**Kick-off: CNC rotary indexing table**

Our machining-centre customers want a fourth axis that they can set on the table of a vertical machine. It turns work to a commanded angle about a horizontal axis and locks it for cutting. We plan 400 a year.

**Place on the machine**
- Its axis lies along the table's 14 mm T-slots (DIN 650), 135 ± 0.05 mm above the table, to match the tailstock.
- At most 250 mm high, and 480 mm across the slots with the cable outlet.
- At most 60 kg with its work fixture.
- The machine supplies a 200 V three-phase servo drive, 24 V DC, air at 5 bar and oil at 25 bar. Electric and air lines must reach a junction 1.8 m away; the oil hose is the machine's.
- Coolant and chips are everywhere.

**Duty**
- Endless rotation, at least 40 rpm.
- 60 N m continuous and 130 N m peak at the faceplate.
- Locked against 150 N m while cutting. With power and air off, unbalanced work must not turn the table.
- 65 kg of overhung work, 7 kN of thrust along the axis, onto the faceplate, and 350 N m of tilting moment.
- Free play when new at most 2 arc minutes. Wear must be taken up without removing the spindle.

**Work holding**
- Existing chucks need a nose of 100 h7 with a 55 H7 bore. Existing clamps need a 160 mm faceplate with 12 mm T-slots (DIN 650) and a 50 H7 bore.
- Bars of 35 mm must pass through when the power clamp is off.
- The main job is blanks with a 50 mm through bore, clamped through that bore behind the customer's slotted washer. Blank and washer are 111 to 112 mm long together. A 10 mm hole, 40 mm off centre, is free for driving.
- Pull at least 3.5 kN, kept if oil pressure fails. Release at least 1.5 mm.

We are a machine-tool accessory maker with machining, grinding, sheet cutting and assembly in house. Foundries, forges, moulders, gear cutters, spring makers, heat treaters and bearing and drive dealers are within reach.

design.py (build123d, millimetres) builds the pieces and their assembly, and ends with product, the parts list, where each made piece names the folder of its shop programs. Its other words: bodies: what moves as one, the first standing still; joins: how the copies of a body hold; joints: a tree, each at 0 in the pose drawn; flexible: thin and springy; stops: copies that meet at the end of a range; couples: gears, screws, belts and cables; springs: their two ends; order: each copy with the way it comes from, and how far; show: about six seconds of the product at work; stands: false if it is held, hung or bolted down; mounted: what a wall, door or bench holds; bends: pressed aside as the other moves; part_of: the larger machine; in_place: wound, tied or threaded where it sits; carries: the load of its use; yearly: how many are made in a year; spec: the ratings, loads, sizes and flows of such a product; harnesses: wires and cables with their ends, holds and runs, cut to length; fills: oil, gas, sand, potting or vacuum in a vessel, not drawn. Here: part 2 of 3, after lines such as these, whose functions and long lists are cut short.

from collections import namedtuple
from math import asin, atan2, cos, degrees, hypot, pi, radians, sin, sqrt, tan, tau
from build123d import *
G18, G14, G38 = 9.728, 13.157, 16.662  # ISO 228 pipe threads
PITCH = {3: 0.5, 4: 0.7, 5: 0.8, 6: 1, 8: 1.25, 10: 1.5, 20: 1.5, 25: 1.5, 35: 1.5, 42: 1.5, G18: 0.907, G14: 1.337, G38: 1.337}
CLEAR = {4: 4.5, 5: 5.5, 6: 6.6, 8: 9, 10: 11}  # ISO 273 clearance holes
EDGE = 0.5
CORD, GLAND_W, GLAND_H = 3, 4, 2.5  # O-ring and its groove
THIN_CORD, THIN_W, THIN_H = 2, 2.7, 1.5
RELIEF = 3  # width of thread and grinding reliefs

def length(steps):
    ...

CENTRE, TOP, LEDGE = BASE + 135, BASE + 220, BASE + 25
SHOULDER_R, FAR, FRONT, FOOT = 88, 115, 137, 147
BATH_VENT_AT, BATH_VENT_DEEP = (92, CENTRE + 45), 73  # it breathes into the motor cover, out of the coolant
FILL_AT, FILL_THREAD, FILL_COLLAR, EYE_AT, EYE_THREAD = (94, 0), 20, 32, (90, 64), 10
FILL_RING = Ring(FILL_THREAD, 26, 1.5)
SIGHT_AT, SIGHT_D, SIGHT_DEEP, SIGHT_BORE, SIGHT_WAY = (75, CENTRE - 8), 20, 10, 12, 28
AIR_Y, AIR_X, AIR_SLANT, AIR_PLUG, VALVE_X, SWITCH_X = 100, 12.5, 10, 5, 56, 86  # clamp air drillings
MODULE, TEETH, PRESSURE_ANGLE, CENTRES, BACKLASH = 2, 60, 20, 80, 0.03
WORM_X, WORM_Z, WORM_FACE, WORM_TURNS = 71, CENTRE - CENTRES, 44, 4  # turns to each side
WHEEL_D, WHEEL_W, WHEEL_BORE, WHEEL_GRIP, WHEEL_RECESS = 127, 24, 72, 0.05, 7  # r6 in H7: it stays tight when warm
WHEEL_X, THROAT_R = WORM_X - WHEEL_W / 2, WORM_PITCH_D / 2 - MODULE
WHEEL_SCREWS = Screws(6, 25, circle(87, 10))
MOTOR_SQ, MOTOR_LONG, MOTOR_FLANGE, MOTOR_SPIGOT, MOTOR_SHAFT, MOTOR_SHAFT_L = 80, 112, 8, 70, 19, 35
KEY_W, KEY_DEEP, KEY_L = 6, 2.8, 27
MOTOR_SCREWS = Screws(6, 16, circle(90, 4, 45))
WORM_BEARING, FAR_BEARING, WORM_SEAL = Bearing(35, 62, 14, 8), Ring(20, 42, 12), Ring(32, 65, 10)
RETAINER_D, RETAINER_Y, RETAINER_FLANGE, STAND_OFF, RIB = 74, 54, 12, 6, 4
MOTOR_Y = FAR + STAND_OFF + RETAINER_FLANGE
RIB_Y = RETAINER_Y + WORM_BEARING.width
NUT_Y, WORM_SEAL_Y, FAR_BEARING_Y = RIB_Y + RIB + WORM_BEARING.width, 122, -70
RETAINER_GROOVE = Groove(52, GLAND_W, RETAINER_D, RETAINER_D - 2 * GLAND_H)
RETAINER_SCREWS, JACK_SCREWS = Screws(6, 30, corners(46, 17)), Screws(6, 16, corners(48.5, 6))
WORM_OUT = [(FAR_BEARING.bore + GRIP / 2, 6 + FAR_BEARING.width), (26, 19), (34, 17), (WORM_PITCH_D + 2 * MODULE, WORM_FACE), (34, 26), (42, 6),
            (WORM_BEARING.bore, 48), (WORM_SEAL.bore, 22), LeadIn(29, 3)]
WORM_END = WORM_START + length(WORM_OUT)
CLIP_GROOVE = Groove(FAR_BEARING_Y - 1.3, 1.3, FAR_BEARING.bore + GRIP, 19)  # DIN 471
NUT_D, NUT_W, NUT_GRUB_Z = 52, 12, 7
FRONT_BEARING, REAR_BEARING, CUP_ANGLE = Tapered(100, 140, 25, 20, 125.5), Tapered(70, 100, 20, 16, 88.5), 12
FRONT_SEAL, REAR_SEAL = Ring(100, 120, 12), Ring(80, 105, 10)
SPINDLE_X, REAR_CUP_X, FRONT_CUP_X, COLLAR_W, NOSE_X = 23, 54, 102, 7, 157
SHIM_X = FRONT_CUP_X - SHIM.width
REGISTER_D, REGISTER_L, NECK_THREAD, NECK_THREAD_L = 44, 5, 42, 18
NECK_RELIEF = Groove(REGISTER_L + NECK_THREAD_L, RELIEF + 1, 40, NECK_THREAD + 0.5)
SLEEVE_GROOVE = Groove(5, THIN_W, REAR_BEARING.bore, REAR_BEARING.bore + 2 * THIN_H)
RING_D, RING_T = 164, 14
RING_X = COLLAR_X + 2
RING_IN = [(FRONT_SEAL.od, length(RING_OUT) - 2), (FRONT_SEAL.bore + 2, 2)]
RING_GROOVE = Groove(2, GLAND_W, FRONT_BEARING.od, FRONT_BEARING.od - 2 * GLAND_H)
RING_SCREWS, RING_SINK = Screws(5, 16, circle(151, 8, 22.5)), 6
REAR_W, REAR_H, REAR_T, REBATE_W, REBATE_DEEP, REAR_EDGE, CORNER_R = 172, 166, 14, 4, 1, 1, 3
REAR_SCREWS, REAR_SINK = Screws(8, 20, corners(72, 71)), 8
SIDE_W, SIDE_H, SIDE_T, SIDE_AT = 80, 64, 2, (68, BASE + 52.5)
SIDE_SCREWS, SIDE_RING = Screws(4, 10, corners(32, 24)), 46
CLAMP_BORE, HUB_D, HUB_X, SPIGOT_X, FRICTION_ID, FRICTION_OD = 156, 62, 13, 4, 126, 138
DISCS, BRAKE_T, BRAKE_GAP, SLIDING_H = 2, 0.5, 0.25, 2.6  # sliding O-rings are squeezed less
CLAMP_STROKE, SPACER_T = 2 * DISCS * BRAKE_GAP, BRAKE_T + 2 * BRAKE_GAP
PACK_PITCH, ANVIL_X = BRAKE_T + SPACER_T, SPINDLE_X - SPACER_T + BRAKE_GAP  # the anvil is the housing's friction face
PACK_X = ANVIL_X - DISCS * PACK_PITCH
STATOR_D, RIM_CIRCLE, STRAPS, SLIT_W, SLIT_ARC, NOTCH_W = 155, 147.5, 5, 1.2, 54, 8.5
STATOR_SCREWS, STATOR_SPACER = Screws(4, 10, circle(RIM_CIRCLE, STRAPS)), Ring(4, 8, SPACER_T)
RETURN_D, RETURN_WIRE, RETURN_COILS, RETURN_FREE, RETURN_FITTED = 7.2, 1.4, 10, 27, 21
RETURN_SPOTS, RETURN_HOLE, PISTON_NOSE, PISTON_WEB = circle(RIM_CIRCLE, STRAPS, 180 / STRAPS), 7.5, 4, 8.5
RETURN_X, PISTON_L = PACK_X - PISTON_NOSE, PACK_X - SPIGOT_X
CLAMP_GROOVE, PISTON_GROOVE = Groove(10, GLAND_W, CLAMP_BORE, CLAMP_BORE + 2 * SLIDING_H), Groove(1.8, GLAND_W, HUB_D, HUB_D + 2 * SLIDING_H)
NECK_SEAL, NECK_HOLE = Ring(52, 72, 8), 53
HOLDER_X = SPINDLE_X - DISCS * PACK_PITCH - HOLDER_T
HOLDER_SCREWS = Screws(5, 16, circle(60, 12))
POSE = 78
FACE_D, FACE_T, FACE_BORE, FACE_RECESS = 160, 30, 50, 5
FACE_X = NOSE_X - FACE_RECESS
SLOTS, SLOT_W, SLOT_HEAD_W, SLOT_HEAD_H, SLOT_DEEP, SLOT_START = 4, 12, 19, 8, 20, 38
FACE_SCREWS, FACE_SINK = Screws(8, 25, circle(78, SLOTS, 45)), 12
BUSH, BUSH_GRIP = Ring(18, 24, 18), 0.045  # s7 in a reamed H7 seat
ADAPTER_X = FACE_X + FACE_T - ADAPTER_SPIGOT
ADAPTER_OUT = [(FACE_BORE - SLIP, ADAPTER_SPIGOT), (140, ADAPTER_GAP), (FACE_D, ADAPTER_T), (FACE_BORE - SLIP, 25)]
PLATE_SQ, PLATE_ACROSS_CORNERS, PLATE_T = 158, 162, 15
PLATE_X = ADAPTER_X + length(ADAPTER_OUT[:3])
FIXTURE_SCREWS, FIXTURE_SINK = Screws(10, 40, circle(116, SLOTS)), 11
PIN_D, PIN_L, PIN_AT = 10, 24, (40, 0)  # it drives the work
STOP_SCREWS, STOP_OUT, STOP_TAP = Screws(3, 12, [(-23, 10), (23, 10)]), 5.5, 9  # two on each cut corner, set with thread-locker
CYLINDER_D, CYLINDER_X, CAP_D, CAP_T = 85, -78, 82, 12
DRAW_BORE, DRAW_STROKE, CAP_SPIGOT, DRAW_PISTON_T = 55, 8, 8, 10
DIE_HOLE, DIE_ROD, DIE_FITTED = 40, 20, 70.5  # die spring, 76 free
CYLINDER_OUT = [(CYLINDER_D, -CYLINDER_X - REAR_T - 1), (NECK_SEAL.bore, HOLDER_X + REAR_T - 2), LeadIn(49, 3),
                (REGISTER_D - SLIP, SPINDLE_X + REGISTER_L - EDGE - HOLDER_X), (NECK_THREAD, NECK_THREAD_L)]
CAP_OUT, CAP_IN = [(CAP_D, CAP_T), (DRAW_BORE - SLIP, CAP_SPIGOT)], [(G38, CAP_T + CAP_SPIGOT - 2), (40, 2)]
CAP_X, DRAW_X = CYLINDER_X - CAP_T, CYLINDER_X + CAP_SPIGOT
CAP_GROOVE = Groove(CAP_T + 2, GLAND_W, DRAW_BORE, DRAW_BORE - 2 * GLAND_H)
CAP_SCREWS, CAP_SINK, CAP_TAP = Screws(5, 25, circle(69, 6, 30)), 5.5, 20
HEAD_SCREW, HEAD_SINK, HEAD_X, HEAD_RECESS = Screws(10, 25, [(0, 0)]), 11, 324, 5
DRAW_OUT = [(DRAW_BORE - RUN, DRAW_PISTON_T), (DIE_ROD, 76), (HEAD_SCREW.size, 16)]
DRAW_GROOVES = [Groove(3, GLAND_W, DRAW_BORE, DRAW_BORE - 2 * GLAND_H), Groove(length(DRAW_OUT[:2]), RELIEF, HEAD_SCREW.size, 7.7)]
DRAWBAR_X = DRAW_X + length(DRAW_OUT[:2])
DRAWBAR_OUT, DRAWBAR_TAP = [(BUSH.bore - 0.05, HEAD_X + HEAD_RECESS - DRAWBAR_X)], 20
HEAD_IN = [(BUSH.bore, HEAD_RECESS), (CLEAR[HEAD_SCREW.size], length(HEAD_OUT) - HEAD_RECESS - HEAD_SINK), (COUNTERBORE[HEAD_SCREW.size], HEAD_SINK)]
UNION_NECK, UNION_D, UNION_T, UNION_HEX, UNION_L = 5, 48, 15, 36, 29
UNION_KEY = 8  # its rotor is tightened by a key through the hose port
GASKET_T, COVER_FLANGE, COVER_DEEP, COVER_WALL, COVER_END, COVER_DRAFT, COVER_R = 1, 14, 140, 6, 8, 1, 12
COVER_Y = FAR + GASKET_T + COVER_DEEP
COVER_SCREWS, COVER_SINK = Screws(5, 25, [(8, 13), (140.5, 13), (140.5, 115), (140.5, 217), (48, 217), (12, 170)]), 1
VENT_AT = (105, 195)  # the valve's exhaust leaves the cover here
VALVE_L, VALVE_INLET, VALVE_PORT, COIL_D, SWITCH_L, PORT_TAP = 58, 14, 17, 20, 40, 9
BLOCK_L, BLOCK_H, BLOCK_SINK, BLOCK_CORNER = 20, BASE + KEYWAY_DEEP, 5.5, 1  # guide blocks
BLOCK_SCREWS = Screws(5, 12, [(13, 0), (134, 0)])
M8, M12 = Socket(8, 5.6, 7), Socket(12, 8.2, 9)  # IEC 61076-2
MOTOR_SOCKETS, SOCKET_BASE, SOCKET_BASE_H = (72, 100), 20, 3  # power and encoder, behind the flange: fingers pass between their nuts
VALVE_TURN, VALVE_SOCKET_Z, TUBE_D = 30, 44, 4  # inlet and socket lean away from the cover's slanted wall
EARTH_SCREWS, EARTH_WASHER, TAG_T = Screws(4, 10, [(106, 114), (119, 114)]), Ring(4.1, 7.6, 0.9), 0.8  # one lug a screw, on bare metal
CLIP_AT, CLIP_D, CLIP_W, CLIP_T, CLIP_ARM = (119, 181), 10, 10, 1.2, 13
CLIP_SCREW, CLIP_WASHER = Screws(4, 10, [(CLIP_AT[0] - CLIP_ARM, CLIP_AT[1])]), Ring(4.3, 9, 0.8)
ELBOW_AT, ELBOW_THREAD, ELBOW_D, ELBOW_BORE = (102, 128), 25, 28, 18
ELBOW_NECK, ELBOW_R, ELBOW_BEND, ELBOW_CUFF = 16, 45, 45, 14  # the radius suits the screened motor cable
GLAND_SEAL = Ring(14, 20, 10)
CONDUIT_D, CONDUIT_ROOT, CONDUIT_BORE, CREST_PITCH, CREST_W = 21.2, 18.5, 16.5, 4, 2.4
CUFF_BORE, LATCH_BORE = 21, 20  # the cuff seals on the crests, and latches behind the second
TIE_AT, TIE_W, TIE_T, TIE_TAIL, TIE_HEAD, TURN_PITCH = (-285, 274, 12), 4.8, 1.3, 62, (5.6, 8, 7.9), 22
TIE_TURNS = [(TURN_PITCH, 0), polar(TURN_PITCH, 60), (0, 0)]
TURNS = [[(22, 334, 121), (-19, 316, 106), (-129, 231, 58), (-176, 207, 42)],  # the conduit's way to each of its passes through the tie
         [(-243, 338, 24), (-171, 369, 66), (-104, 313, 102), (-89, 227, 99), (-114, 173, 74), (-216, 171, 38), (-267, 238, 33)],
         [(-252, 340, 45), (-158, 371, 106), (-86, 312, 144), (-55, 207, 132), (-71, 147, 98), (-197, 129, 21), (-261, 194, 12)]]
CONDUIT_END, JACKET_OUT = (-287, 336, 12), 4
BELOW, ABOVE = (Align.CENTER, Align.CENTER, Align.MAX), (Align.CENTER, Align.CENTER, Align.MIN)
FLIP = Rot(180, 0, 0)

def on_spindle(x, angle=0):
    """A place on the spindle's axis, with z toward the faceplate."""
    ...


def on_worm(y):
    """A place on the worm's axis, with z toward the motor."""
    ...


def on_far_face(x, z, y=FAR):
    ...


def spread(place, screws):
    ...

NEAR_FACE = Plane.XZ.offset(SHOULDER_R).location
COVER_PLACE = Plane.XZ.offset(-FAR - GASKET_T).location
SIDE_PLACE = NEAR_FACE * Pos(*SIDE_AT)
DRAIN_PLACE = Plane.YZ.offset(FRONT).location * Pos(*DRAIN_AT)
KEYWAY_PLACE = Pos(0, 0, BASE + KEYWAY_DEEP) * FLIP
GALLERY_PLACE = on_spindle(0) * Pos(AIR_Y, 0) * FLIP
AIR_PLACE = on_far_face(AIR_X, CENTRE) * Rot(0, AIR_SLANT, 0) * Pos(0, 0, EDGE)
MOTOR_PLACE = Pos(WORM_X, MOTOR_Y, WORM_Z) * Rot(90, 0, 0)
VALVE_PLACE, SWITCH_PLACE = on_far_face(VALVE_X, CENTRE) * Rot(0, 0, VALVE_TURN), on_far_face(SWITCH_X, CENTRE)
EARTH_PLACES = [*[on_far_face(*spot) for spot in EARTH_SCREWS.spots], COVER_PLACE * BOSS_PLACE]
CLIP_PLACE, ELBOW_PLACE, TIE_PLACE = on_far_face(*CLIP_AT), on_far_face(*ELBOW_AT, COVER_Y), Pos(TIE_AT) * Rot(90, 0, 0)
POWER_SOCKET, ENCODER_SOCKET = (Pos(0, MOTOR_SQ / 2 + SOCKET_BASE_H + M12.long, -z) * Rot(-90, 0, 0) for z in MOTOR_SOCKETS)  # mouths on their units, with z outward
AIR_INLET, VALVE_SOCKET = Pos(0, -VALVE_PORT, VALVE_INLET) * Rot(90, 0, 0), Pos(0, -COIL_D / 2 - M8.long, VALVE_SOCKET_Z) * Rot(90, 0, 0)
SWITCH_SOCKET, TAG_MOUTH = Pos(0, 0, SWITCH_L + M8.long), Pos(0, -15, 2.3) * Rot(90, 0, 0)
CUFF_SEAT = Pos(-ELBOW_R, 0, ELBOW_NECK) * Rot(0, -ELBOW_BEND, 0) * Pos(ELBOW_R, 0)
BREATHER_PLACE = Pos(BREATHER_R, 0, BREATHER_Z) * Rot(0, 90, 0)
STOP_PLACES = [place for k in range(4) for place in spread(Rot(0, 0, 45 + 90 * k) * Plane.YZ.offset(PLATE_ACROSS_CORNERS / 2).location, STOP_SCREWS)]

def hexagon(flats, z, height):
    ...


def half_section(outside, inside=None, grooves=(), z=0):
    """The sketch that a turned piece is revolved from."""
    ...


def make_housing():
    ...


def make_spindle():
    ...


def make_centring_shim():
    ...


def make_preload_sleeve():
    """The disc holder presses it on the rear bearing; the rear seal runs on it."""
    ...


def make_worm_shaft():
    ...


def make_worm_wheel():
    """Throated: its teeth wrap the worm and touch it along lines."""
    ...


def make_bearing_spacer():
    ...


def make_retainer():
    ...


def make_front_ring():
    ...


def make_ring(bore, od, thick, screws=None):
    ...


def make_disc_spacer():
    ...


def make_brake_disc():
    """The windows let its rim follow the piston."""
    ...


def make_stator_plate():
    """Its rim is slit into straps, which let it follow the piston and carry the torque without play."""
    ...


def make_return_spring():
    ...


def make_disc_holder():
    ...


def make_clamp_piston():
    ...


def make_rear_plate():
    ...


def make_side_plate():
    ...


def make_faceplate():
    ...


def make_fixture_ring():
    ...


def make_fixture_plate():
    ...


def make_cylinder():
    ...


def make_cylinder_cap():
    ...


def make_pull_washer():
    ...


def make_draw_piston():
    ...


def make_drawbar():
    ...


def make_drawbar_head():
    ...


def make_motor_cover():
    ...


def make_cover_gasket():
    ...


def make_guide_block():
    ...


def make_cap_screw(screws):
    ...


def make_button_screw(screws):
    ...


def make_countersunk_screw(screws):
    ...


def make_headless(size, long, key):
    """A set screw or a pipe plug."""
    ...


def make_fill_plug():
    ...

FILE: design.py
def make_sight_glass():
    with BuildPart() as glass:
        revolve(half_section([(SIGHT_D + 0.1, SIGHT_DEEP - 1)], [(15, 5), (0, 2), (15, 2)], z=-SIGHT_DEEP), Axis.Z)
    return glass.part


def make_t_nut():
    """DIN 508, for slot 12; z = 0 is its shoulder."""
    with BuildPart() as nut:
        Box(18, 18, 7, align=BELOW)
        Box(18, SLOT_W - 0.3, 7, align=ABOVE)
        Hole(FIXTURE_SCREWS.size / 2)
    return nut.part


def make_o_ring(bore, cord):
    with BuildPart() as ring:
        Torus((bore + cord) / 2, cord / 2)
    return ring.part


def make_lip_seal(seal):
    r, height, width = seal.bore / 2, (seal.od - seal.bore) / 2, seal.width
    case = [(0.93, 0), (1, 0.1), (1, 0.9), (0.93, 1), (0.72, 1), (0.72, 0.28)]
    lip = [(0.3, 0.28), (0.25, 0.42), (0.36, 0.6), (0.36, 0.88), (0.23, 0.95), (0, 0.72), (0.2, 0.28), (0.22, 0)]
    with BuildPart() as ring:
        with BuildSketch(Plane.XZ):
            Polygon(*[(r + u * height, v * width) for u, v in case], *[(r + u * width, v * width) for u, v in lip], align=None)
        revolve(axis=Axis.Z)
    return ring.part


def make_outer_ring(bearing):
    """Of an angular contact bearing, with its thick face on z = 0."""
    mean, middle = (bearing.bore + bearing.od) / 4, bearing.width / 2
    with BuildPart() as ring:
        revolve(half_section([(bearing.od, bearing.width)], [(2 * mean + 0.4 * bearing.ball, middle), (2 * mean + 0.94 * bearing.ball, middle)]), Axis.Z)
        with Locations((0, 0, middle)):
            Torus(mean, 0.505 * bearing.ball, mode=Mode.SUBTRACT)
    return ring.part


def make_inner_ring(bearing):
    """With its row of balls."""
    mean = (bearing.bore + bearing.od) / 4
    with BuildPart() as ring:
        revolve(half_section([(2 * mean - 0.6 * bearing.ball, bearing.width)], [(bearing.bore, bearing.width)]), Axis.Z)
        with Locations((0, 0, bearing.width / 2)):
            Torus(mean, bearing.ball / 2)
    return ring.part


def race_radius(bearing, z):
    return bearing.race / 2 + z * tan(radians(CUP_ANGLE))


def make_cup(bearing):
    """Of a taper roller bearing, with its back on z = 0."""
    with BuildPart() as cup:
        revolve(half_section([(bearing.od, bearing.cup)]), Axis.Z)
        Cone(race_radius(bearing, 0) + 0.04, race_radius(bearing, bearing.cup) + 0.04, bearing.cup, align=ABOVE, mode=Mode.SUBTRACT)
    return cup.part


def make_cone(bearing):
    bore, small_rib, large_rib = ((bearing.bore + share * (bearing.od - bearing.bore)) / 2 for share in (0, 0.35, 0.5))
    with BuildPart() as cone:
        with BuildSketch(Plane.XZ):
            Polygon((bore, 0), (small_rib, 0), (small_rib, 2), (race_radius(bearing, 2), 2), (race_radius(bearing, bearing.cup), bearing.cup),
                    (large_rib, bearing.cup), (large_rib, bearing.width), (bore, bearing.width), align=None)
        revolve(axis=Axis.Z)
    return cone.part


def make_drive_pin():
    with BuildPart() as pin:
        revolve(half_section([(PIN_D, PIN_L)]), Axis.Z)
    return pin.part


def make_lock_nut():
    with BuildPart() as nut:
        revolve(half_section([(47, 2), (NUT_D, NUT_W - 2)], [(WORM_BEARING.bore, NUT_W)]), Axis.Z)
        with PolarLocations(NUT_D / 2, 3, 90):
            Box(4, 5, 2 * NUT_W, mode=Mode.SUBTRACT)
        with Locations((0, 0, NUT_GRUB_Z)), PolarLocations(NUT_D / 2, 3, -90):
            add(hexagon(3, -3, 6), rotation=(0, 90, 0), mode=Mode.SUBTRACT)
    return nut.part


def make_circlip():
    with BuildPart() as clip:
        with BuildSketch():
            with Locations((0, 0.5)):
                Circle(11.6)
            with Locations((-3.8, -10.8), (3.8, -10.8)):
                Circle(2.2)
                Circle(1, mode=Mode.SUBTRACT)
            Circle(CLIP_GROOVE.root / 2, mode=Mode.SUBTRACT)
            Rectangle(3.6, 15, align=(Align.CENTER, Align.MAX), mode=Mode.SUBTRACT)
        extrude(amount=-1.2)
    return clip.part


def socket(size):
    """A round plug's socket at each open location, without its pins."""
    Cylinder(size.thread / 2, size.long + 1, align=BELOW)
    Cylinder(size.cup / 2, size.long, align=BELOW, mode=Mode.SUBTRACT)


def make_motor():
    with BuildPart() as motor:
        Box(MOTOR_SQ, MOTOR_SQ, MOTOR_LONG - 23, align=BELOW)
        chamfer(motor.edges().filter_by(Axis.Z), 5)
        Box(MOTOR_SQ - 4, MOTOR_SQ - 4, MOTOR_LONG, align=BELOW)
        Cylinder(MOTOR_SPIGOT / 2, 3, align=ABOVE)
        with Locations(*spread(Pos(0, 0, -MOTOR_FLANGE), MOTOR_SCREWS)):
            Box(18, 18, MOTOR_LONG, align=BELOW, mode=Mode.SUBTRACT)
            Hole(CLEAR[MOTOR_SCREWS.size] / 2)
        with Locations(POWER_SOCKET, ENCODER_SOCKET):
            socket(M12)
            with Locations((0, 0, -M12.long)):
                Box(SOCKET_BASE, SOCKET_BASE, 2 * SOCKET_BASE_H, align=BELOW)
        with Locations((0, 0, 3)):
            Cylinder(MOTOR_SHAFT / 2 + 0.1, 92, align=BELOW, mode=Mode.SUBTRACT)
        with Locations((0, 0, -45)):
            Cylinder(20.2, 50.1, mode=Mode.SUBTRACT)
    return motor.part


def make_motor_shaft():
    with BuildPart() as shaft:
        revolve(half_section([(MOTOR_SHAFT, MOTOR_SHAFT_L + 84)], z=-84), Axis.Z)
        with Locations((0, MOTOR_SHAFT / 2 - 0.5, 20)):
            Box(KEY_W, KEY_W, 22)
        with Locations((0, 0, -45)):
            Cylinder(20, 50)
    return shaft.part


def make_union_rotor():
    with BuildPart() as rotor:
        revolve(half_section([(G38, 12), (20, UNION_NECK + UNION_T)], z=-12), Axis.Z)
        add(hexagon(30, 0, UNION_NECK - 0.5))
        add(hexagon(UNION_KEY, -12, UNION_D), mode=Mode.SUBTRACT)
    return rotor.part


def make_union_body():
    with BuildPart() as body:
        revolve(half_section([(UNION_D, UNION_T), (UNION_HEX - 2, UNION_L - UNION_T)]), Axis.Z)
        add(hexagon(UNION_HEX, UNION_T + 3, UNION_L - UNION_T - 4))
        Hole(20.05 / 2, UNION_T)
        with Locations((0, 0, UNION_L)):
            CounterBoreHole(5, G38 / 2, 12.5)
    return body.part


def make_hose_adapter():
    with BuildPart() as adapter:
        revolve(half_section([(G38, 11), (30, 12), (21, 9)], z=-11), Axis.Z)
        add(hexagon(32, 1, 10))
        Hole(4)
    return adapter.part


def make_breather():
    with BuildPart() as breather:
        revolve(half_section([(G18, 6), (12, 6)], [(5, 10), (0, 2)], z=-6), Axis.Z)
        add(hexagon(15, 0, 4.5))
    return breather.part


def make_valve():
    """Screwed straight into its outlet port, with a push-in inlet and a silenced exhaust."""
    with BuildPart() as valve:
        Box(22, 22, 26, align=ABOVE)
        revolve(half_section([(G18, 7), (COIL_D, VALVE_L)], z=-7), Axis.Z)
        with Locations(AIR_INLET):
            Cylinder(5, 2 * VALVE_PORT, align=BELOW)
            Cylinder(TUBE_D / 2, VALVE_PORT, align=BELOW, mode=Mode.SUBTRACT)
        with Locations(VALVE_SOCKET):
            socket(M8)
        Hole(1.5, VALVE_INLET + 1)
    return valve.part


def make_pressure_switch():
    with BuildPart() as switch:
        revolve(half_section([(G18, 7), (17, SWITCH_L)], z=-7), Axis.Z)
        add(hexagon(19, 0, 10))
        with Locations(SWITCH_SOCKET):
            socket(M8)
    return switch.part


def make_earth_tag():
    with BuildPart() as tag:
        with BuildSketch():
            SlotCenterPoint((0, -5), (0, 0), 8)
            Circle(2.15, mode=Mode.SUBTRACT)
        extrude(amount=TAG_T)
        with Locations(TAG_MOUTH):
            Cylinder(2.2, 8, align=BELOW)
    return tag.part


def make_conduit_elbow():
    """Its union nut squeezes the seal on the cables and locks the elbow; the cuff latches the conduit."""
    with BuildPart() as elbow:
        Cylinder(ELBOW_THREAD / 2, COVER_END, align=BELOW)
        Cylinder(ELBOW_D / 2, ELBOW_NECK, align=ABOVE)
        add([hexagon(32, 0, 6), hexagon(32, 7, 8)])
        Hole(ELBOW_BORE / 2)
        Cylinder(GLAND_SEAL.od / 2, GLAND_SEAL.width, align=ABOVE, mode=Mode.SUBTRACT)
        revolve(elbow.faces().sort_by(Axis.Z)[-1], Axis((-ELBOW_R, 0, ELBOW_NECK), (0, -1, 0)), ELBOW_BEND)
        with Locations(CUFF_SEAT):
            add(make_ring(CUFF_BORE, ELBOW_D, ELBOW_CUFF))
            with Locations((0, 0, CREST_PITCH + CREST_W)):
                add(make_ring(LATCH_BORE, ELBOW_D, CREST_PITCH - CREST_W))
    return elbow.part


def conduit_way():
    points = [point for turn, seat in zip(TURNS, TIE_TURNS) for point in (*turn, (TIE_PLACE * Pos(*seat)).position)]
    with BuildLine() as way:
        last = Line(*[(ELBOW_PLACE * CUFF_SEAT * Pos(0, 0, z)).position for z in (0, ELBOW_CUFF)])
        for point in [*points, CONDUIT_END]:
            last = TangentArc(last @ 1, point, tangent=last % 1)
    return way.wire()


def make_conduit():
    way = conduit_way()
    with BuildPart() as conduit:
        with BuildSketch(Plane(way ^ 0)):
            Circle(CONDUIT_ROOT / 2)
            Circle(CONDUIT_BORE / 2, mode=Mode.SUBTRACT)
        sweep(path=way)
        with Locations(*[way ^ (at / way.length) for at in range(0, int(way.length - CREST_W), CREST_PITCH)]):
            add(make_ring((CONDUIT_ROOT + CONDUIT_BORE) / 2, CONDUIT_D, CREST_W))
    return ELBOW_PLACE.inverse() * conduit.part


def make_cable_clip():
    with BuildPart() as clip:
        with BuildSketch(Plane.XZ):
            Rectangle(CLIP_ARM + CLIP_W / 2, 2 * CLIP_T, align=(Align.MAX, Align.MIN))
            with Locations((0, CLIP_D / 2 + CLIP_T)):
                Circle(CLIP_D / 2 + CLIP_T)
                Circle(CLIP_D / 2, mode=Mode.SUBTRACT)
        extrude(amount=CLIP_W / 2, both=True)
        fillet(clip.edges().filter_by(Axis.Z).group_by(Axis.X)[0], 0.4 * CLIP_W)
        with Locations((-CLIP_ARM, 0)):
            Hole(CLEAR[CLIP_SCREW.size] / 2)
    return clip.part


def make_coil_tie():
    """Round the conduit's three turns, with its tail left on; it is cut when the table is installed."""
    with BuildSketch() as bundle:
        Polygon(*TIE_TURNS, align=None)
        offset(amount=CONDUIT_D / 2)
    with BuildPart() as tie:
        with BuildSketch():
            offset(bundle.sketch, TIE_T)
            Rectangle(CONDUIT_D / 2 + TIE_TAIL, TIE_T, align=(Align.MAX, Align.CENTER))
            add(bundle.sketch, mode=Mode.SUBTRACT)
        extrude(amount=TIE_W / 2, both=True)
        with Locations((-(CONDUIT_D + TIE_T) / 2, 0)):
            Box(*TIE_HEAD, align=(Align.MAX, Align.CENTER, Align.CENTER))
    return tie.part


if __name__ == "__main__":
    def turning(x):
        return on_spindle(x, POSE)

    worm_outer, worm_inner = make_outer_ring(WORM_BEARING), make_inner_ring(WORM_BEARING)
    worm_seats = [on_worm(RIB_Y) * FLIP, on_worm(RIB_Y + RIB)]
    stop_screw, return_spring = make_cap_screw(STOP_SCREWS), make_return_spring()
    discs, stators = ([x - k * PACK_PITCH for k in range(DISCS, 0, -1)] for x in (SPINDLE_X, ANVIL_X))

    def fitted(place, screws, piece=None):
        piece = piece or make_cap_screw(screws)
        return [spot * piece for spot in spread(place, screws)]

    def seated(groove, bore=None, cord=CORD):
        return Pos(0, 0, groove.z + groove.width / 2) * make_o_ring(bore or groove.root, cord)

    assembly = Compound(children=[
        Location() * make_housing(),  # Housing-1
        turning(SPINDLE_X) * make_spindle(),  # Spindle-1
        turning(WHEEL_X) * make_worm_wheel(),  # Worm wheel-1
        *fitted(turning(WHEEL_X + WHEEL_RECESS) * FLIP, WHEEL_SCREWS),  # Wheel screw
        on_spindle(REAR_CUP_X) * FLIP * make_cup(REAR_BEARING),  # Rear bearing outer ring-1
        on_spindle(REAR_CUP_X) * FLIP * make_cone(REAR_BEARING),  # Rear bearing inner ring-1
        on_spindle(SHIM_X) * make_centring_shim(),  # Centring shim-1
        on_spindle(FRONT_CUP_X) * make_cup(FRONT_BEARING),  # Front bearing outer ring-1
        on_spindle(FRONT_CUP_X) * make_cone(FRONT_BEARING),  # Front bearing inner ring-1
        on_spindle(SPINDLE_X) * make_preload_sleeve(),  # Preload sleeve-1
        on_spindle(SPINDLE_X) * seated(SLEEVE_GROOVE, REAR_BEARING.bore - 1, THIN_CORD),  # Sleeve O-ring-1
        on_spindle(SPINDLE_X) * make_lip_seal(REAR_SEAL),  # Rear seal-1
        on_spindle(RING_X) * make_front_ring(),  # Front ring-1
        on_spindle(RING_X) * seated(RING_GROOVE),  # Front O-ring-1
        on_spindle(RING_X + length(RING_IN[:1])) * FLIP * make_lip_seal(FRONT_SEAL),  # Front seal-1
        *fitted(on_spindle(FRONT + RING_T - RING_SINK), RING_SCREWS),  # Front ring screw
        on_worm(0) * Rot(0, 0, -90) * make_worm_shaft(),  # Worm shaft-1
        on_worm(RETAINER_Y) * make_retainer(),  # Retainer-1
        on_worm(RETAINER_Y) * seated(RETAINER_GROOVE),  # Retainer O-ring-1
        *[seat * worm_outer for seat in worm_seats],  # Worm bearing outer ring
        *[seat * worm_inner for seat in worm_seats],  # Worm bearing inner ring
        on_worm(RIB_Y) * make_bearing_spacer(),  # Bearing spacer-1
        on_worm(NUT_Y) * make_lock_nut(),  # Lock nut-1
        on_worm(WORM_SEAL_Y) * FLIP * make_lip_seal(WORM_SEAL),  # Worm seal-1
        on_worm(FAR_BEARING_Y) * make_ring(27.1, FAR_BEARING.od, FAR_BEARING.width),  # Far bearing outer ring-1
        on_worm(FAR_BEARING_Y) * make_ring(FAR_BEARING.bore, 27, FAR_BEARING.width),  # Far bearing inner ring-1
        on_worm(FAR_BEARING_Y) * make_circlip(),  # Circlip-1
        *fitted(on_worm(MOTOR_Y), RETAINER_SCREWS),  # Retainer screw
        *fitted(on_worm(FAR + JACK_SCREWS.length), JACK_SCREWS, make_headless(JACK_SCREWS.size, JACK_SCREWS.length, 3)),  # Backlash set screw
        MOTOR_PLACE * make_motor(),  # Servo motor-1
        MOTOR_PLACE * make_motor_shaft(),  # Motor shaft-1
        *fitted(on_worm(MOTOR_Y + MOTOR_FLANGE), MOTOR_SCREWS),  # Motor screw
        *[turning(x) * make_brake_disc() for x in discs],  # Brake disc
        *[turning(x + BRAKE_T) * make_disc_spacer() for x in discs],  # Disc spacer
        *[on_spindle(x) * make_stator_plate() for x in stators],  # Stator plate
        *[ring for x in stators for ring in fitted(on_spindle(x + BRAKE_T), STATOR_SCREWS, make_ring(*STATOR_SPACER))],  # Stator spacer
        *fitted(on_spindle(PACK_X) * FLIP, STATOR_SCREWS, make_button_screw(STATOR_SCREWS)),  # Stator screw
        turning(HOLDER_X) * make_disc_holder(),  # Disc holder-1
        *fitted(turning(HOLDER_X) * FLIP, HOLDER_SCREWS, make_countersunk_screw(HOLDER_SCREWS)),  # Holder screw
        on_spindle(SPIGOT_X) * make_clamp_piston(),  # Clamp piston-1
        on_spindle(0) * seated(CLAMP_GROOVE, CLAMP_BORE - 1),  # Outer piston O-ring-1
        on_spindle(SPIGOT_X) * seated(PISTON_GROOVE, HUB_D - 1),  # Inner piston O-ring-1
        *[on_spindle(RETURN_X) * Pos(*spot) * return_spring for spot in RETURN_SPOTS],  # Return spring
        on_spindle(0) * make_rear_plate(),  # Rear plate-1
        on_spindle(THIN_H / 2) * make_o_ring(CLAMP_BORE + 1, THIN_CORD),  # Rear O-ring-1
        *fitted(on_spindle(REAR_SINK - REAR_T) * FLIP, REAR_SCREWS),  # Rear plate screw
        SIDE_PLACE * make_side_plate(),  # Side plate-1
        on_worm(THIN_H / 2 - SHOULDER_R) * make_o_ring(SIDE_RING, THIN_CORD),  # Side O-ring-1
        *fitted(SIDE_PLACE * Pos(0, 0, SIDE_T), SIDE_SCREWS, make_button_screw(SIDE_SCREWS)),  # Side plate screw
        turning(FACE_X) * make_faceplate(),  # Faceplate-1
        *fitted(turning(FACE_X + FACE_T - FACE_SINK), FACE_SCREWS),  # Faceplate screw
        *[turning(FACE_X + FACE_T - SLOT_DEEP + SLOT_HEAD_H) * Rot(0, 0, 360 * k / SLOTS) * Pos(*FIXTURE_SCREWS.spots[0]) * make_t_nut() for k in range(SLOTS)],  # T-nut
        turning(ADAPTER_X) * make_fixture_ring(),  # Fixture ring-1
        turning(ADAPTER_X + length(ADAPTER_OUT) - BUSH.width) * make_ring(BUSH.bore, BUSH.od + BUSH_GRIP, BUSH.width),  # Drawbar bush-1
        turning(PLATE_X) * make_fixture_plate(),  # Fixture plate-1
        turning(PLATE_X) * Pos(*PIN_AT) * make_drive_pin(),  # Drive pin-1
        *fitted(turning(PLATE_X + PLATE_T - FIXTURE_SINK), FIXTURE_SCREWS),  # Fixture screw
        *[turning(PLATE_X) * place * Pos(0, 0, STOP_OUT) * stop_screw for place in STOP_PLACES],  # Work stop screw
        turning(CYLINDER_X) * make_cylinder(),  # Cylinder-1
        on_spindle(NECK_SEAL.width + EDGE - REAR_T) * FLIP * make_lip_seal(NECK_SEAL),  # Neck seal-1
        turning(CYLINDER_X) * BREATHER_PLACE * make_breather(),  # Breather-1
        turning(CAP_X) * make_cylinder_cap(),  # Cylinder cap-1
        turning(CAP_X) * seated(CAP_GROOVE),  # Cylinder O-ring-1
        *fitted(turning(CAP_X + CAP_SINK) * FLIP, CAP_SCREWS),  # Cylinder screw
        turning(DRAW_X) * make_draw_piston(),  # Draw piston-1
        turning(DRAW_X) * seated(DRAW_GROOVES[0]),  # Cylinder O-ring-2
        turning(DRAW_X + DRAW_PISTON_T) * make_ring(DIE_ROD + 0.8, DIE_HOLE - 1.3, DIE_FITTED),  # Die spring-1
        turning(DRAW_X + DRAW_PISTON_T + DIE_FITTED) * make_pull_washer(),  # Pull washer-1
        turning(DRAWBAR_X) * make_drawbar(),  # Drawbar-1
        turning(HEAD_X) * make_drawbar_head(),  # Drawbar head-1
        turning(HEAD_X + length(HEAD_IN[:2])) * make_cap_screw(HEAD_SCREW),  # Head screw-1
        turning(CAP_X) * FLIP * make_union_rotor(),  # Union rotor-1
        on_spindle(CAP_X - UNION_NECK) * FLIP * make_union_body(),  # Union body-1
        on_spindle(CAP_X - UNION_NECK - UNION_L, 20) * FLIP * make_hose_adapter(),  # Hose adapter-1
        Pos(*FILL_AT, TOP) * make_ring(*FILL_RING),  # Sealing ring-1
        Pos(*FILL_AT, TOP + FILL_RING.width) * make_fill_plug(),  # Fill plug-1
        Pos(*EYE_AT, TOP) * make_headless(EYE_THREAD, 10, 5),  # Eye bolt blank-1
        DRAIN_PLACE * make_headless(G14, 10, 7),  # Drain plug-1
        NEAR_FACE * Pos(*SIGHT_AT) * make_sight_glass(),  # Sight glass-1
        GALLERY_PLACE * make_headless(G18, 8, 5),  # Gallery plug-1
        AIR_PLACE * Pos(0, 0, -2 * EDGE) * make_headless(AIR_PLUG, 6, 2.5),  # Drilling plug-1
        VALVE_PLACE * make_valve(),  # Solenoid valve-1
        SWITCH_PLACE * make_pressure_switch(),  # Pressure switch-1
        *[place * make_earth_tag() for place in EARTH_PLACES],  # Earth terminal
        *[place * Pos(0, 0, TAG_T) * make_ring(*EARTH_WASHER) for place in EARTH_PLACES],  # Earth washer
        *[place * Pos(0, 0, TAG_T + EARTH_WASHER.width) * make_button_screw(EARTH_SCREWS) for place in EARTH_PLACES],  # Earth screw
        CLIP_PLACE * make_cable_clip(),  # Cable clip-1
        CLIP_PLACE * Pos(-CLIP_ARM, 0, 2 * CLIP_T) * make_ring(*CLIP_WASHER),  # Clip washer-1
        CLIP_PLACE * Pos(-CLIP_ARM, 0, 2 * CLIP_T + CLIP_WASHER.width) * make_button_screw(CLIP_SCREW),  # Clip screw-1
        COVER_PLACE * make_cover_gasket(),  # Cover gasket-1
        COVER_PLACE * make_motor_cover(),  # Motor cover-1
        *[spot * FLIP * make_cap_screw(COVER_SCREWS) for spot in spread(COVER_PLACE * Pos(0, 0, COVER_SINK - COVER_FLANGE), COVER_SCREWS)],  # Cover screw
        ELBOW_PLACE * make_conduit_elbow(),  # Conduit gland-1
        ELBOW_PLACE * make_ring(*GLAND_SEAL),  # Gland seal-1
        ELBOW_PLACE * make_conduit(),  # Conduit-1
        TIE_PLACE * make_coil_tie(),  # Cable tie-1
        on_far_face(*VENT_AT, COVER_Y) * make_breather(),  # Breather-2
        on_far_face(*BATH_VENT_AT) * make_breather(),  # Breather-3
        *fitted(KEYWAY_PLACE, BLOCK_SCREWS, make_guide_block()),  # Guide block
        *fitted(KEYWAY_PLACE * Pos(0, 0, BLOCK_H - BLOCK_SINK), BLOCK_SCREWS),  # Guide block screw
    ])


def one(*names):
    return [f"{name}-1" for name in names]


def each(name, screws):
    return [f"{name}-{k + 1}" for k in range(len(screws.spots))]


def thread(male, d, start, end):
    return {"male": male, "d": d, "pitch": PITCH[d], "from": [0, 0, start], "to": [0, 0, end]}


def made(name, material, finish, **more):
    return {name: {"folder": name.lower().replace(" ", "_"), "material": material, "finish": finish, **more}}


def unit(name, material, finish, grams, *threads):
    return {"bought": name, "material": material, "finish": finish, "grams": grams, "threads": list(threads)}


def screw(screws, standard="ISO4762"):
    return {"bought": f"{standard} M{screws.size}x{screws.length}", "finish": "blackened steel"}


def bearing(name, kind, size, grade, *grams):
    sold = f"{kind}, {size.bore} x {size.od} x {size.width}, {grade}"
    return {f"{name} {ring} ring": unit(sold, "bearing steel 100Cr6", "ground steel", share) for ring, share in zip(("outer", "inner"), grams)}


def lip_seal(size, kind, grams):
    return unit(f"rotary shaft seal {size.bore} x {size.od} x {size.width}, type {kind}, nbr", "rubber NBR", "black rubber", grams)


def rings(name, copy=1):
    return [f"{name} {ring} ring-{copy}" for ring in ("outer", "inner")]


def put(copies, way, travel, **more):
    return {"put": copies, "from": way, "travel": travel, **more}


def group(name, first, *steps):
    return {"group": name, "steps": [{"put": one(first)}, *steps]}


def end(copy, by, mouth, after="Clip screw-1", **more):
    return {"on": copy, "by": by, "at": mouth.position, "out": mouth.z_axis.direction, "after": after, **more}


def lug(copy):
    return end(f"Earth screw-{copy}", "ring M4", EARTH_PLACES[copy - 1] * TAG_MOUTH, f"Earth screw-{copy}", drawn=f"Earth terminal-{copy}")


def tail(at, out=(-1, 0.1, 0.1)):
    return {"by": "open", "at": at, "out": out}


def hold(copy, place, **more):
    return {"by": copy, "at": place.position, "along": place.z_axis.direction, **more}


def cable(kind, d, start, finish, cores):
    return {"kind": kind, "d": d, "from": start, "to": finish, "cores": [[net, net, pin, colour, amps] for net, pin, colour, amps in cores]}


def stripped(start, finish, size, cores):
    """The cores beyond the jacket's end."""
    return [[net, f"{start}.{net}", f"{finish}.{net}", f"{size} {colour}", amps] for net, _, colour, amps in cores]


MOTOR = "three-phase servo motor 200 V 750 W, 3000 rpm, flange 80, 4.4 A, with absolute encoder and thermal protector, sockets M12 S-coded and M12 8-pin"
GLAND = "conduit elbow gland 45 deg, M25 x 1.5, swivelling, conduit 21, IP67, with cable strain relief and six-hole seal"
UNION = "rotary union G3/8, one passage, oil 70 bar, rotor with hexagon socket 8"
PAINT, COVER_PAINT = "#66665a paint", "#8c8c7c paint"
FORE, AFT, FAR_SIDE, NEAR_SIDE, UP, DOWN = [1, 0, 0], [-1, 0, 0], [0, 1, 0], [0, -1, 0], [0, 0, 1], [0, 0, -1]
STOPS = [f"Work stop screw-{k + 1}" for k in range(len(STOP_PLACES))]

# Cores as net, pin, colour and amps; all supplies and their fuses are the machine's
MOTOR_CORES = [("U", "1", "brown", 4.4), ("V", "2", "black", 4.4), ("W", "3", "grey", 4.4), ("PE", "PE", "green-yellow", 0)]
ENCODER_CORES = [("ENC_0V", "1", "white", 0.15), ("ENC_5V", "2", "brown", 0.15), ("DATA_A", "3", "green", 0.02), ("DATA_B", "4", "yellow", 0.02),
                 ("THERM1", "5", "grey", 0.01), ("THERM2", "6", "pink", 0.01), ("BAT_0V", "7", "blue", 0.001), ("BAT_3V6", "8", "red", 0.001)]
VALVE_CORES = [("VALVE_0V", "3", "blue", 0.13), ("VALVE_24V", "4", "black", 0.13)]
SWITCH_CORES = [("+24V", "1", "brown", 0.01), ("AIR_LOW", "2", "white", 0.01), ("CLAMPED", "4", "black", 0.01)]
WAY = conduit_way()
HARNESS = {
    "name": "Table cable", "after": "Conduit-1",

    "ends": {
        "power": end("Servo motor-1", "M12 power 4", MOTOR_PLACE * POWER_SOCKET, fitted_in_place=True),  # field-wired plugs, with the screens on their shells
        "encoder": end("Servo motor-1", "M12 8", MOTOR_PLACE * ENCODER_SOCKET, fitted_in_place=True),
        "valve": end("Solenoid valve-1", "M8 3", VALVE_PLACE * VALVE_SOCKET, exit=NEAR_SIDE),
        "switch": end("Pressure switch-1", "M8 4", SWITCH_PLACE * SWITCH_SOCKET, exit=UP),
        "inlet": end("Solenoid valve-1", "fitting", VALVE_PLACE * AIR_INLET),
        "earth": lug(1), "housing bond": lug(2), "cover bond": lug(3),
        "mouth": {"by": "strip", "at": WAY @ 1 + WAY % 1 * JACKET_OUT, "along": WAY % 1},  # the tails beyond it get their terminals at the machine
        "drive": tail((-88, 440, 12)), "feedback": tail((-82, 410, 10)), "earth bar": tail((-84, 420, 12)), "control": tail((-80, 398, 10)),
        "air": tail((-66, 304, 66), (0, 1, 0.6)),
    },
    "holds": {
        "gland": hold("Gland seal-1", ELBOW_PLACE * Pos(0, 0, GLAND_SEAL.width / 2)),
        "clip": hold("Cable clip-1", CLIP_PLACE * Pos(0, 0, CLIP_D / 2 + CLIP_T) * Rot(90, 0, 0), after="Clip screw-1"),
        "fork": {"at": (108, 227, 124), "along": NEAR_SIDE},
    },
    "runs": [
        ["gland", 275, (102, 185, 112), (106, 140, 135), (100, 138, 180), (80, 175, 198), "power"],  # these two loops and the braided one let the cover stand 130 off
        ["gland", 220, (100, 205, 120), (100, 170, 155), (85, 200, 190), "encoder"],
        ["gland", 35, "fork"],
        ["fork", 60, (115, 220, 138), "cover bond"],
        {"via": ["fork", 260, (118, 192, 116), (122, 160, 116), (122, 150, 140), (122, 178, 166), (122, 182, 195), (120, 142, 207), "clip"], "cover": "braid"},
        ["clip", 56, (112, 119, 152), "earth"], ["clip", 54, (120, 121, 152), "housing bond"],
        ["clip", 85, (100, 123, 160), (80, 128, 168), "inlet"],
        ["clip", 90, (100, 126, 160), (78, 138, 170), "valve"],
        ["clip", 115, (102, 127, 158), (90, 150, 163), (87, 170, 166), "switch"],
        {"via": ["gland", 2045, *[WAY @ (at / WAY.length) for at in range(0, round(WAY.length), 25)], "mouth"], "in": "Conduit-1"},
        ["mouth", 270, (-225, 430, 28), "drive"],
        ["mouth", 245, (-215, 402, 24), "control"],
        ["mouth", 250, (-215, 410, 14), "feedback"],
        ["mouth", 260, (-220, 420, 28), "earth bar"],
        ["mouth", 370, (-261, 395, 40), (-208, 421, 65), (-137, 396, 85), "air"],
    ],
    "cables": [
        cable("4x0.75 screened servo cable 600 V", 6.9, "mouth", "power", MOTOR_CORES),
        cable("8x0.14 screened twisted-pair cable", 5.6, "feedback", "encoder", ENCODER_CORES),
        cable("3x0.14 PUR cable", 3.7, "mouth", "valve", VALVE_CORES),
        cable("4x0.14 PUR cable", 4, "mouth", "switch", SWITCH_CORES),
        {"kind": "black PU hose 4x2.5", "d": TUBE_D, "from": "air", "to": "inlet"},
    ],
    "wires": [
        ["PE", "earth bar.1", "earth.1", "1.5 mm2 flex green-yellow"],
        ["PE", "housing bond.1", "cover bond.1", "1.5 mm2 flex green-yellow"],
        *stripped("mouth", "drive", "0.75 mm2", MOTOR_CORES),
        *stripped("mouth", "control", "0.14 mm2", VALVE_CORES + SWITCH_CORES),
    ],
}

product = {
    "name": "CNC rotary indexing table",
    "yearly": 400,
    "part_of": "vertical machining centre",
    "stands": False,
    "mounted": ["Housing-1"],  # toe clamps bear on the front ledge and in the rear slot
    "pieces": {
        **made("Housing", "cast iron GJL-300", PAINT),
        **made("Spindle", "alloy steel 42CrMo4", "ground steel", threads=[thread(False, NECK_THREAD, REGISTER_L, NECK_RELIEF.z)]),
        **made("Worm wheel", "bronze CuSn12", "bronze"),  # its teeth are milled on five axes, not plunge-hobbed
        **made("Worm shaft", "nitriding steel 31CrMoV9", "ground steel",  # nitrided, as its flanks are chased and polished, not thread-ground
               threads=[thread(True, WORM_BEARING.bore, NUT_Y, WORM_END - length(WORM_OUT[-2:]))]),
        **made("Retainer", "steel C45", "steel"),
        **made("Bearing spacer", "steel C45", "ground steel"),
        **made("Centring shim", "spring steel", "ground steel"),
        **made("Preload sleeve", "steel C45", "ground steel"),
        **made("Front ring", "steel C45", "steel"),
        **made("Brake disc", "spring steel", "steel", flexible=True),
        **made("Disc holder", "steel C45", "steel"),
        **made("Clamp piston", "steel C45", "steel"),
        **made("Stator plate", "spring steel", "steel", flexible=True),
        **made("Disc spacer", "spring steel", "steel"),
        **made("Return spring", "spring steel", "steel"),
        **made("Rear plate", "aluminium 7075", PAINT),  # hard anodised under the paint and on its hub
        **made("Side plate", "stainless steel 304", "stainless steel"),
        **made("Faceplate", "steel C45", "ground steel"),
        **made("Fixture ring", "aluminium 7075", "aluminium"),
        **made("Fixture plate", "aluminium 7075", "aluminium"),
        **made("Cylinder", "steel C45", "steel", threads=[thread(True, NECK_THREAD, length(CYLINDER_OUT[:-1]) + RELIEF, length(CYLINDER_OUT))]),
        **made("Cylinder cap", "steel C45", PAINT, threads=[thread(False, G38, 0, CAP_IN[0][1])]),
        **made("Draw piston", "alloy steel 42CrMo4", "steel", threads=[thread(True, HEAD_SCREW.size, length(DRAW_OUT[:2]) + RELIEF, length(DRAW_OUT))]),
        **made("Drawbar", "alloy steel 42CrMo4", "ground steel", threads=[thread(False, HEAD_SCREW.size, 0, DRAWBAR_TAP)]),
        **made("Drawbar head", "alloy steel 42CrMo4", "steel"),
        **made("Pull washer", "spring steel", "ground steel"),
        **made("Motor cover", "aluminium A356", COVER_PAINT),
        **made("Cover gasket", "rubber NBR", "black rubber"),
        **made("Guide block", "steel C45", "ground steel"),
        **bearing("Front bearing", "taper roller bearing 32920", FRONT_BEARING, "P5", 330, 820),
        **bearing("Rear bearing", "taper roller bearing 32914", REAR_BEARING, "P5", 150, 340),
        **bearing("Worm bearing", "angular contact bearing 7007", WORM_BEARING, "25 deg, P4", 75, 75),
        "Far bearing outer ring": {"bought": "BEARING 6004"},
        "Far bearing inner ring": {"bought": "BEARING 6004"},
        "Front seal": lip_seal(FRONT_SEAL, "AS", 90),
        "Rear seal": lip_seal(REAR_SEAL, "A", 70),
        "Worm seal": lip_seal(WORM_SEAL, "A", 40),
        "Neck seal": lip_seal(NECK_SEAL, "AS", 35),  # its lip faces the coolant, and is packed with grease
        "Sleeve O-ring": {"bought": "ORING 69x2"},
        "Front O-ring": {"bought": "ORING 135x3"},
        "Retainer O-ring": {"bought": "ORING 69x3"},
        "Outer piston O-ring": {"bought": "ORING 155x3"},
        "Inner piston O-ring": {"bought": "ORING 61x3"},
        "Rear O-ring": {"bought": "ORING 157x2"},
        "Side O-ring": {"bought": "ORING 46x2"},
        "Cylinder O-ring": {"bought": "ORING 50x3"},
        "Wheel screw": screw(WHEEL_SCREWS),
        "Front ring screw": screw(RING_SCREWS),
        "Retainer screw": screw(RETAINER_SCREWS),
        "Backlash set screw": screw(JACK_SCREWS, "ISO4026"),
        "Motor screw": screw(MOTOR_SCREWS),
        "Holder screw": screw(HOLDER_SCREWS, "ISO10642"),
        "Stator screw": screw(STATOR_SCREWS, "ISO7380"),
        "Stator spacer": unit("shim ring 4 x 8 x 1, steel, DIN 988", "steel DC01", "steel", 0.3),
        "Drive pin": {"bought": f"ISO2338 {PIN_D}x{PIN_L}"},
        "Rear plate screw": screw(REAR_SCREWS),
        "Side plate screw": screw(SIDE_SCREWS, "ISO7380"),
        "Faceplate screw": screw(FACE_SCREWS),
        "Fixture screw": screw(FIXTURE_SCREWS),
        "Work stop screw": screw(STOP_SCREWS),
        "Cylinder screw": screw(CAP_SCREWS),
        "Head screw": screw(HEAD_SCREW),
        "Earth screw": screw(EARTH_SCREWS, "ISO7380") | {"finish": "zinc steel"},
        "Earth washer": unit("spring lock washer M4, DIN 127 B, 4.1 x 7.6 x 0.9", "zinc steel", "zinc steel", 0.2),
        "Clip screw": screw(CLIP_SCREW, "ISO7380") | {"finish": "zinc steel"},
        "Clip washer": {"bought": "ISO7089 M4"},
        "Cover screw": screw(COVER_SCREWS),
        "Guide block screw": screw(BLOCK_SCREWS),
        "Eye bolt blank": {"bought": "ISO4026 M10x10", "finish": PAINT},
        "Drilling plug": {"bought": "ISO4026 M5x6"},  # it and all pipe threads are sealed with anaerobic sealant
        "T-nut": unit("T-slot nut DIN 508 M10 x 12", "steel C45", "blackened steel", 20, thread(False, FIXTURE_SCREWS.size, -7, 7)),
        "Lock nut": unit("precision lock nut M35 x 1.5, 52 x 12, radial screws", "alloy steel 42CrMo4", "blackened steel", 100, thread(False, WORM_BEARING.bore, 0, 12)),
        "Circlip": unit("shaft circlip DIN 471 20 x 1.2, groove 19 x 1.3", "spring steel", "blackened steel", 1.3) | {"flexible": True},
        "Servo motor": unit(MOTOR, "aluminium and steel", "black paint", 2088),
        "Motor shaft": unit(MOTOR, "steel C45", "steel", 312),
        "Drawbar bush": unit("sintered bronze bush 18 x 24 x 18", "sintered bronze", "bronze", 24),
        "Die spring": unit("compression spring ISO 10243 yellow 40 x 20, free length 76, 379 N/mm", "spring steel", "yellow paint", 330),
        "Union rotor": unit(UNION, "steel C45", "blackened steel", 70, thread(True, G38, 0, -12)),
        "Union body": unit(UNION, "steel C45", "steel", 260, thread(False, G38, UNION_L, UNION_L - 12.5)),
        "Hose adapter": unit("hydraulic hose adapter G3/8 to G1/2", "steel C45", "zinc steel", 100, thread(True, G38, 0, -11)),
        "Breather": unit("sintered breather G1/8", "brass", "brass", 10, thread(True, G18, 0, -6)),
        "Sealing ring": unit("flat sealing ring DIN 7603 20 x 26 x 1.5, copper, for M20", "copper", "copper", 3),
        "Fill plug": unit("flanged oil filler plug M20x1.5, collar 32, hexagon socket 10", "mild steel S235", "steel", 55, thread(True, FILL_THREAD, 0, -13)),
        "Drain plug": unit("taper screw plug DIN906 R1/4, steel, hexagon socket 7", "mild steel S235", "blackened steel", 8, thread(True, G14, 0, -10)),
        "Gallery plug": unit("taper screw plug DIN906 R1/8, steel, hexagon socket 5", "mild steel S235", "blackened steel", 4, thread(True, G18, 0, -8)),
        "Sight glass": unit("press-in oil sight glass 20 x 9, with nbr sealing ring", "PA12", "clear", 3),
        "Solenoid valve": unit("direct-mount solenoid valve 3/2, G1/8, tube 4, 24 V DC 3 W, with silencer, suppressor diode and socket M8 3-pin", "aluminium", "black plastic", 110, thread(True, G18, 0, -7)),
        "Pressure switch": unit("pressure switch G1/8, 4.5 bar, 24 V, changeover, socket M8 4-pin", "brass", "brass", 45, thread(True, G18, 0, -7)),
        "Earth terminal": unit("crimp earth lug 1.5 mm2, M4", "copper", "tin", 1),
        "Conduit gland": unit(GLAND, "PA6", "black plastic", 35, thread(True, ELBOW_THREAD, 0, -COVER_END)),
        "Gland seal": unit(GLAND, "rubber NBR", "black rubber", 3),
        "Conduit": unit("corrugated conduit NW 17, 21.2 x 16.5, oil-resistant, black, 2 m", "PA6", "black plastic", 130) | {"flexible": True},
        "Cable clip": unit("nylon P-clip 10 mm, 10 wide, M4, black", "PA6", "black plastic", 0.9) | {"flexible": True},
        "Cable tie": unit("cable tie 4.8 x 200, nylon, 220 N", "PA6", "black plastic", 1.4) | {"flexible": True},
    },
    "bodies": {
        "frame": one("Housing"),
        "worm": one("Worm shaft", "Motor shaft", "Lock nut", "Bearing spacer", "Circlip", "Far bearing inner ring", "Worm bearing inner ring") + ["Worm bearing inner ring-2"],
        "spindle": one("Spindle", "Worm wheel", "Front bearing inner ring", "Rear bearing inner ring", "Preload sleeve", "Sleeve O-ring", "Brake disc",
                       "Disc spacer", "Disc holder", "Faceplate", "Fixture ring", "Drawbar bush", "Fixture plate", "Drive pin", "Cylinder", "Breather",
                       "Cylinder cap", "Cylinder O-ring", "Die spring", "Pull washer", "Union rotor") + ["Brake disc-2", "Disc spacer-2"]
        + each("Wheel screw", WHEEL_SCREWS) + each("Holder screw", HOLDER_SCREWS) + each("Faceplate screw", FACE_SCREWS) + STOPS
        + each("T-nut", FIXTURE_SCREWS) + each("Fixture screw", FIXTURE_SCREWS) + each("Cylinder screw", CAP_SCREWS),
        "piston": one("Clamp piston", "Inner piston O-ring"),
        "drawbar": one("Drawbar", "Draw piston", "Drawbar head", "Head screw") + ["Cylinder O-ring-2"],
        "union": one("Union body", "Hose adapter"),
    },
    "joins": [
        ["Front bearing inner ring-1", "Spindle-1", "press"], ["Rear bearing inner ring-1", "Spindle-1", "press"],
        ["Far bearing inner ring-1", "Worm shaft-1", "press"], ["Worm wheel-1", "Spindle-1", "press"], ["Drive pin-1", "Fixture plate-1", "press"],
        ["Front seal-1", "Front ring-1", "press"], ["Rear seal-1", "Housing-1", "press"], ["Worm seal-1", "Retainer-1", "press"],
        ["Neck seal-1", "Rear plate-1", "press"], ["Sight glass-1", "Housing-1", "press"], ["Drawbar bush-1", "Fixture ring-1", "press"],
        ["Conduit-1", "Conduit gland-1", "snap"], ["Cable tie-1", "Conduit-1", "tie"],
    ],
    "joints": [
        {"name": "motor", "type": "hinge", "on": "frame", "moves": "worm", "at": [WORM_X, RIB_Y, WORM_Z], "axis": FAR_SIDE},
        {"name": "index", "type": "hinge", "on": "frame", "moves": "spindle", "at": [WORM_X, 0, CENTRE], "axis": FORE},
        {"name": "clamp", "type": "slide", "on": "frame", "moves": "piston", "at": [HUB_X, 0, CENTRE], "axis": FORE, "range": [0, CLAMP_STROKE]},
        {"name": "release", "type": "slide", "on": "spindle", "moves": "drawbar", "at": [DRAW_X, 0, CENTRE], "axis": FORE, "range": [0, DRAW_STROKE]},
        {"name": "swivel", "type": "hinge", "on": "spindle", "moves": "union", "at": [CAP_X - UNION_NECK, 0, CENTRE], "axis": FORE},  # the machine's hose holds it still
    ],
    "couples": [{"follows": "index", "drive": "motor", "ratio": -1 / TEETH, "between": one("Worm wheel", "Worm shaft")}],
    "stops": [
        {"joint": "clamp", "at": 0, "between": one("Clamp piston", "Rear plate")},
        {"joint": "clamp", "at": CLAMP_STROKE, "between": one("Clamp piston", "Stator plate")},  # it takes the plates and discs along, and presses them on the housing here
        {"joint": "release", "at": 0, "between": one("Draw piston", "Cylinder cap")},
        {"joint": "release", "at": DRAW_STROKE, "between": one("Draw piston", "Cylinder")},
    ],
    "bends": [one("Stator plate", "Clamp piston"), one("Brake disc", "Clamp piston")],
    "springs": [
        {"copy": "Die spring-1", "from": ["drawbar", [DRAW_X + DRAW_PISTON_T, 0, CENTRE]], "to": ["spindle", [DRAW_X + DRAW_PISTON_T + DIE_FITTED, 0, CENTRE]]},
        *[{"copy": f"Return spring-{k + 1}", "from": ["piston", [RETURN_X, y, CENTRE + z]], "to": ["frame", [RETURN_X + RETURN_FITTED, y, CENTRE + z]]}
          for k, (y, z) in enumerate(RETURN_SPOTS)],
    ],
    "harnesses": [HARNESS],
    "order": [
        {"put": one("Housing")},
        put(one("Centring shim"), FORE, 50),
        group("spindle", "Spindle", put(rings("Front bearing"), AFT, 115), put(one("Worm wheel"), AFT, 70), put(each("Wheel screw", WHEEL_SCREWS), AFT, 80)),
        put(["@spindle"], FORE, 140),
        put(rings("Rear bearing"), AFT, 65),
        group("sleeve", "Preload sleeve", put(one("Sleeve O-ring"), AFT, 15)),
        put(["@sleeve"], AFT, 40),
        group("front ring", "Front ring", put(one("Front seal"), AFT, 30), put(one("Front O-ring"), AFT, 15)),
        put(["@front ring"], FORE, 40),
        put(each("Front ring screw", RING_SCREWS), FORE, 40),
        put(one("Rear seal"), AFT, 40),
        *[put(layer, AFT, 30) for k in range(DISCS, 0, -1) for layer in (
            [f"Disc spacer-{k}"], [f"Brake disc-{k}"], [f"Stator spacer-{k * STRAPS - n}" for n in range(STRAPS)], [f"Stator plate-{k}"])],
        put(one("Disc holder"), AFT, 30),
        put(each("Holder screw", HOLDER_SCREWS) + each("Stator screw", STATOR_SCREWS), AFT, 40),
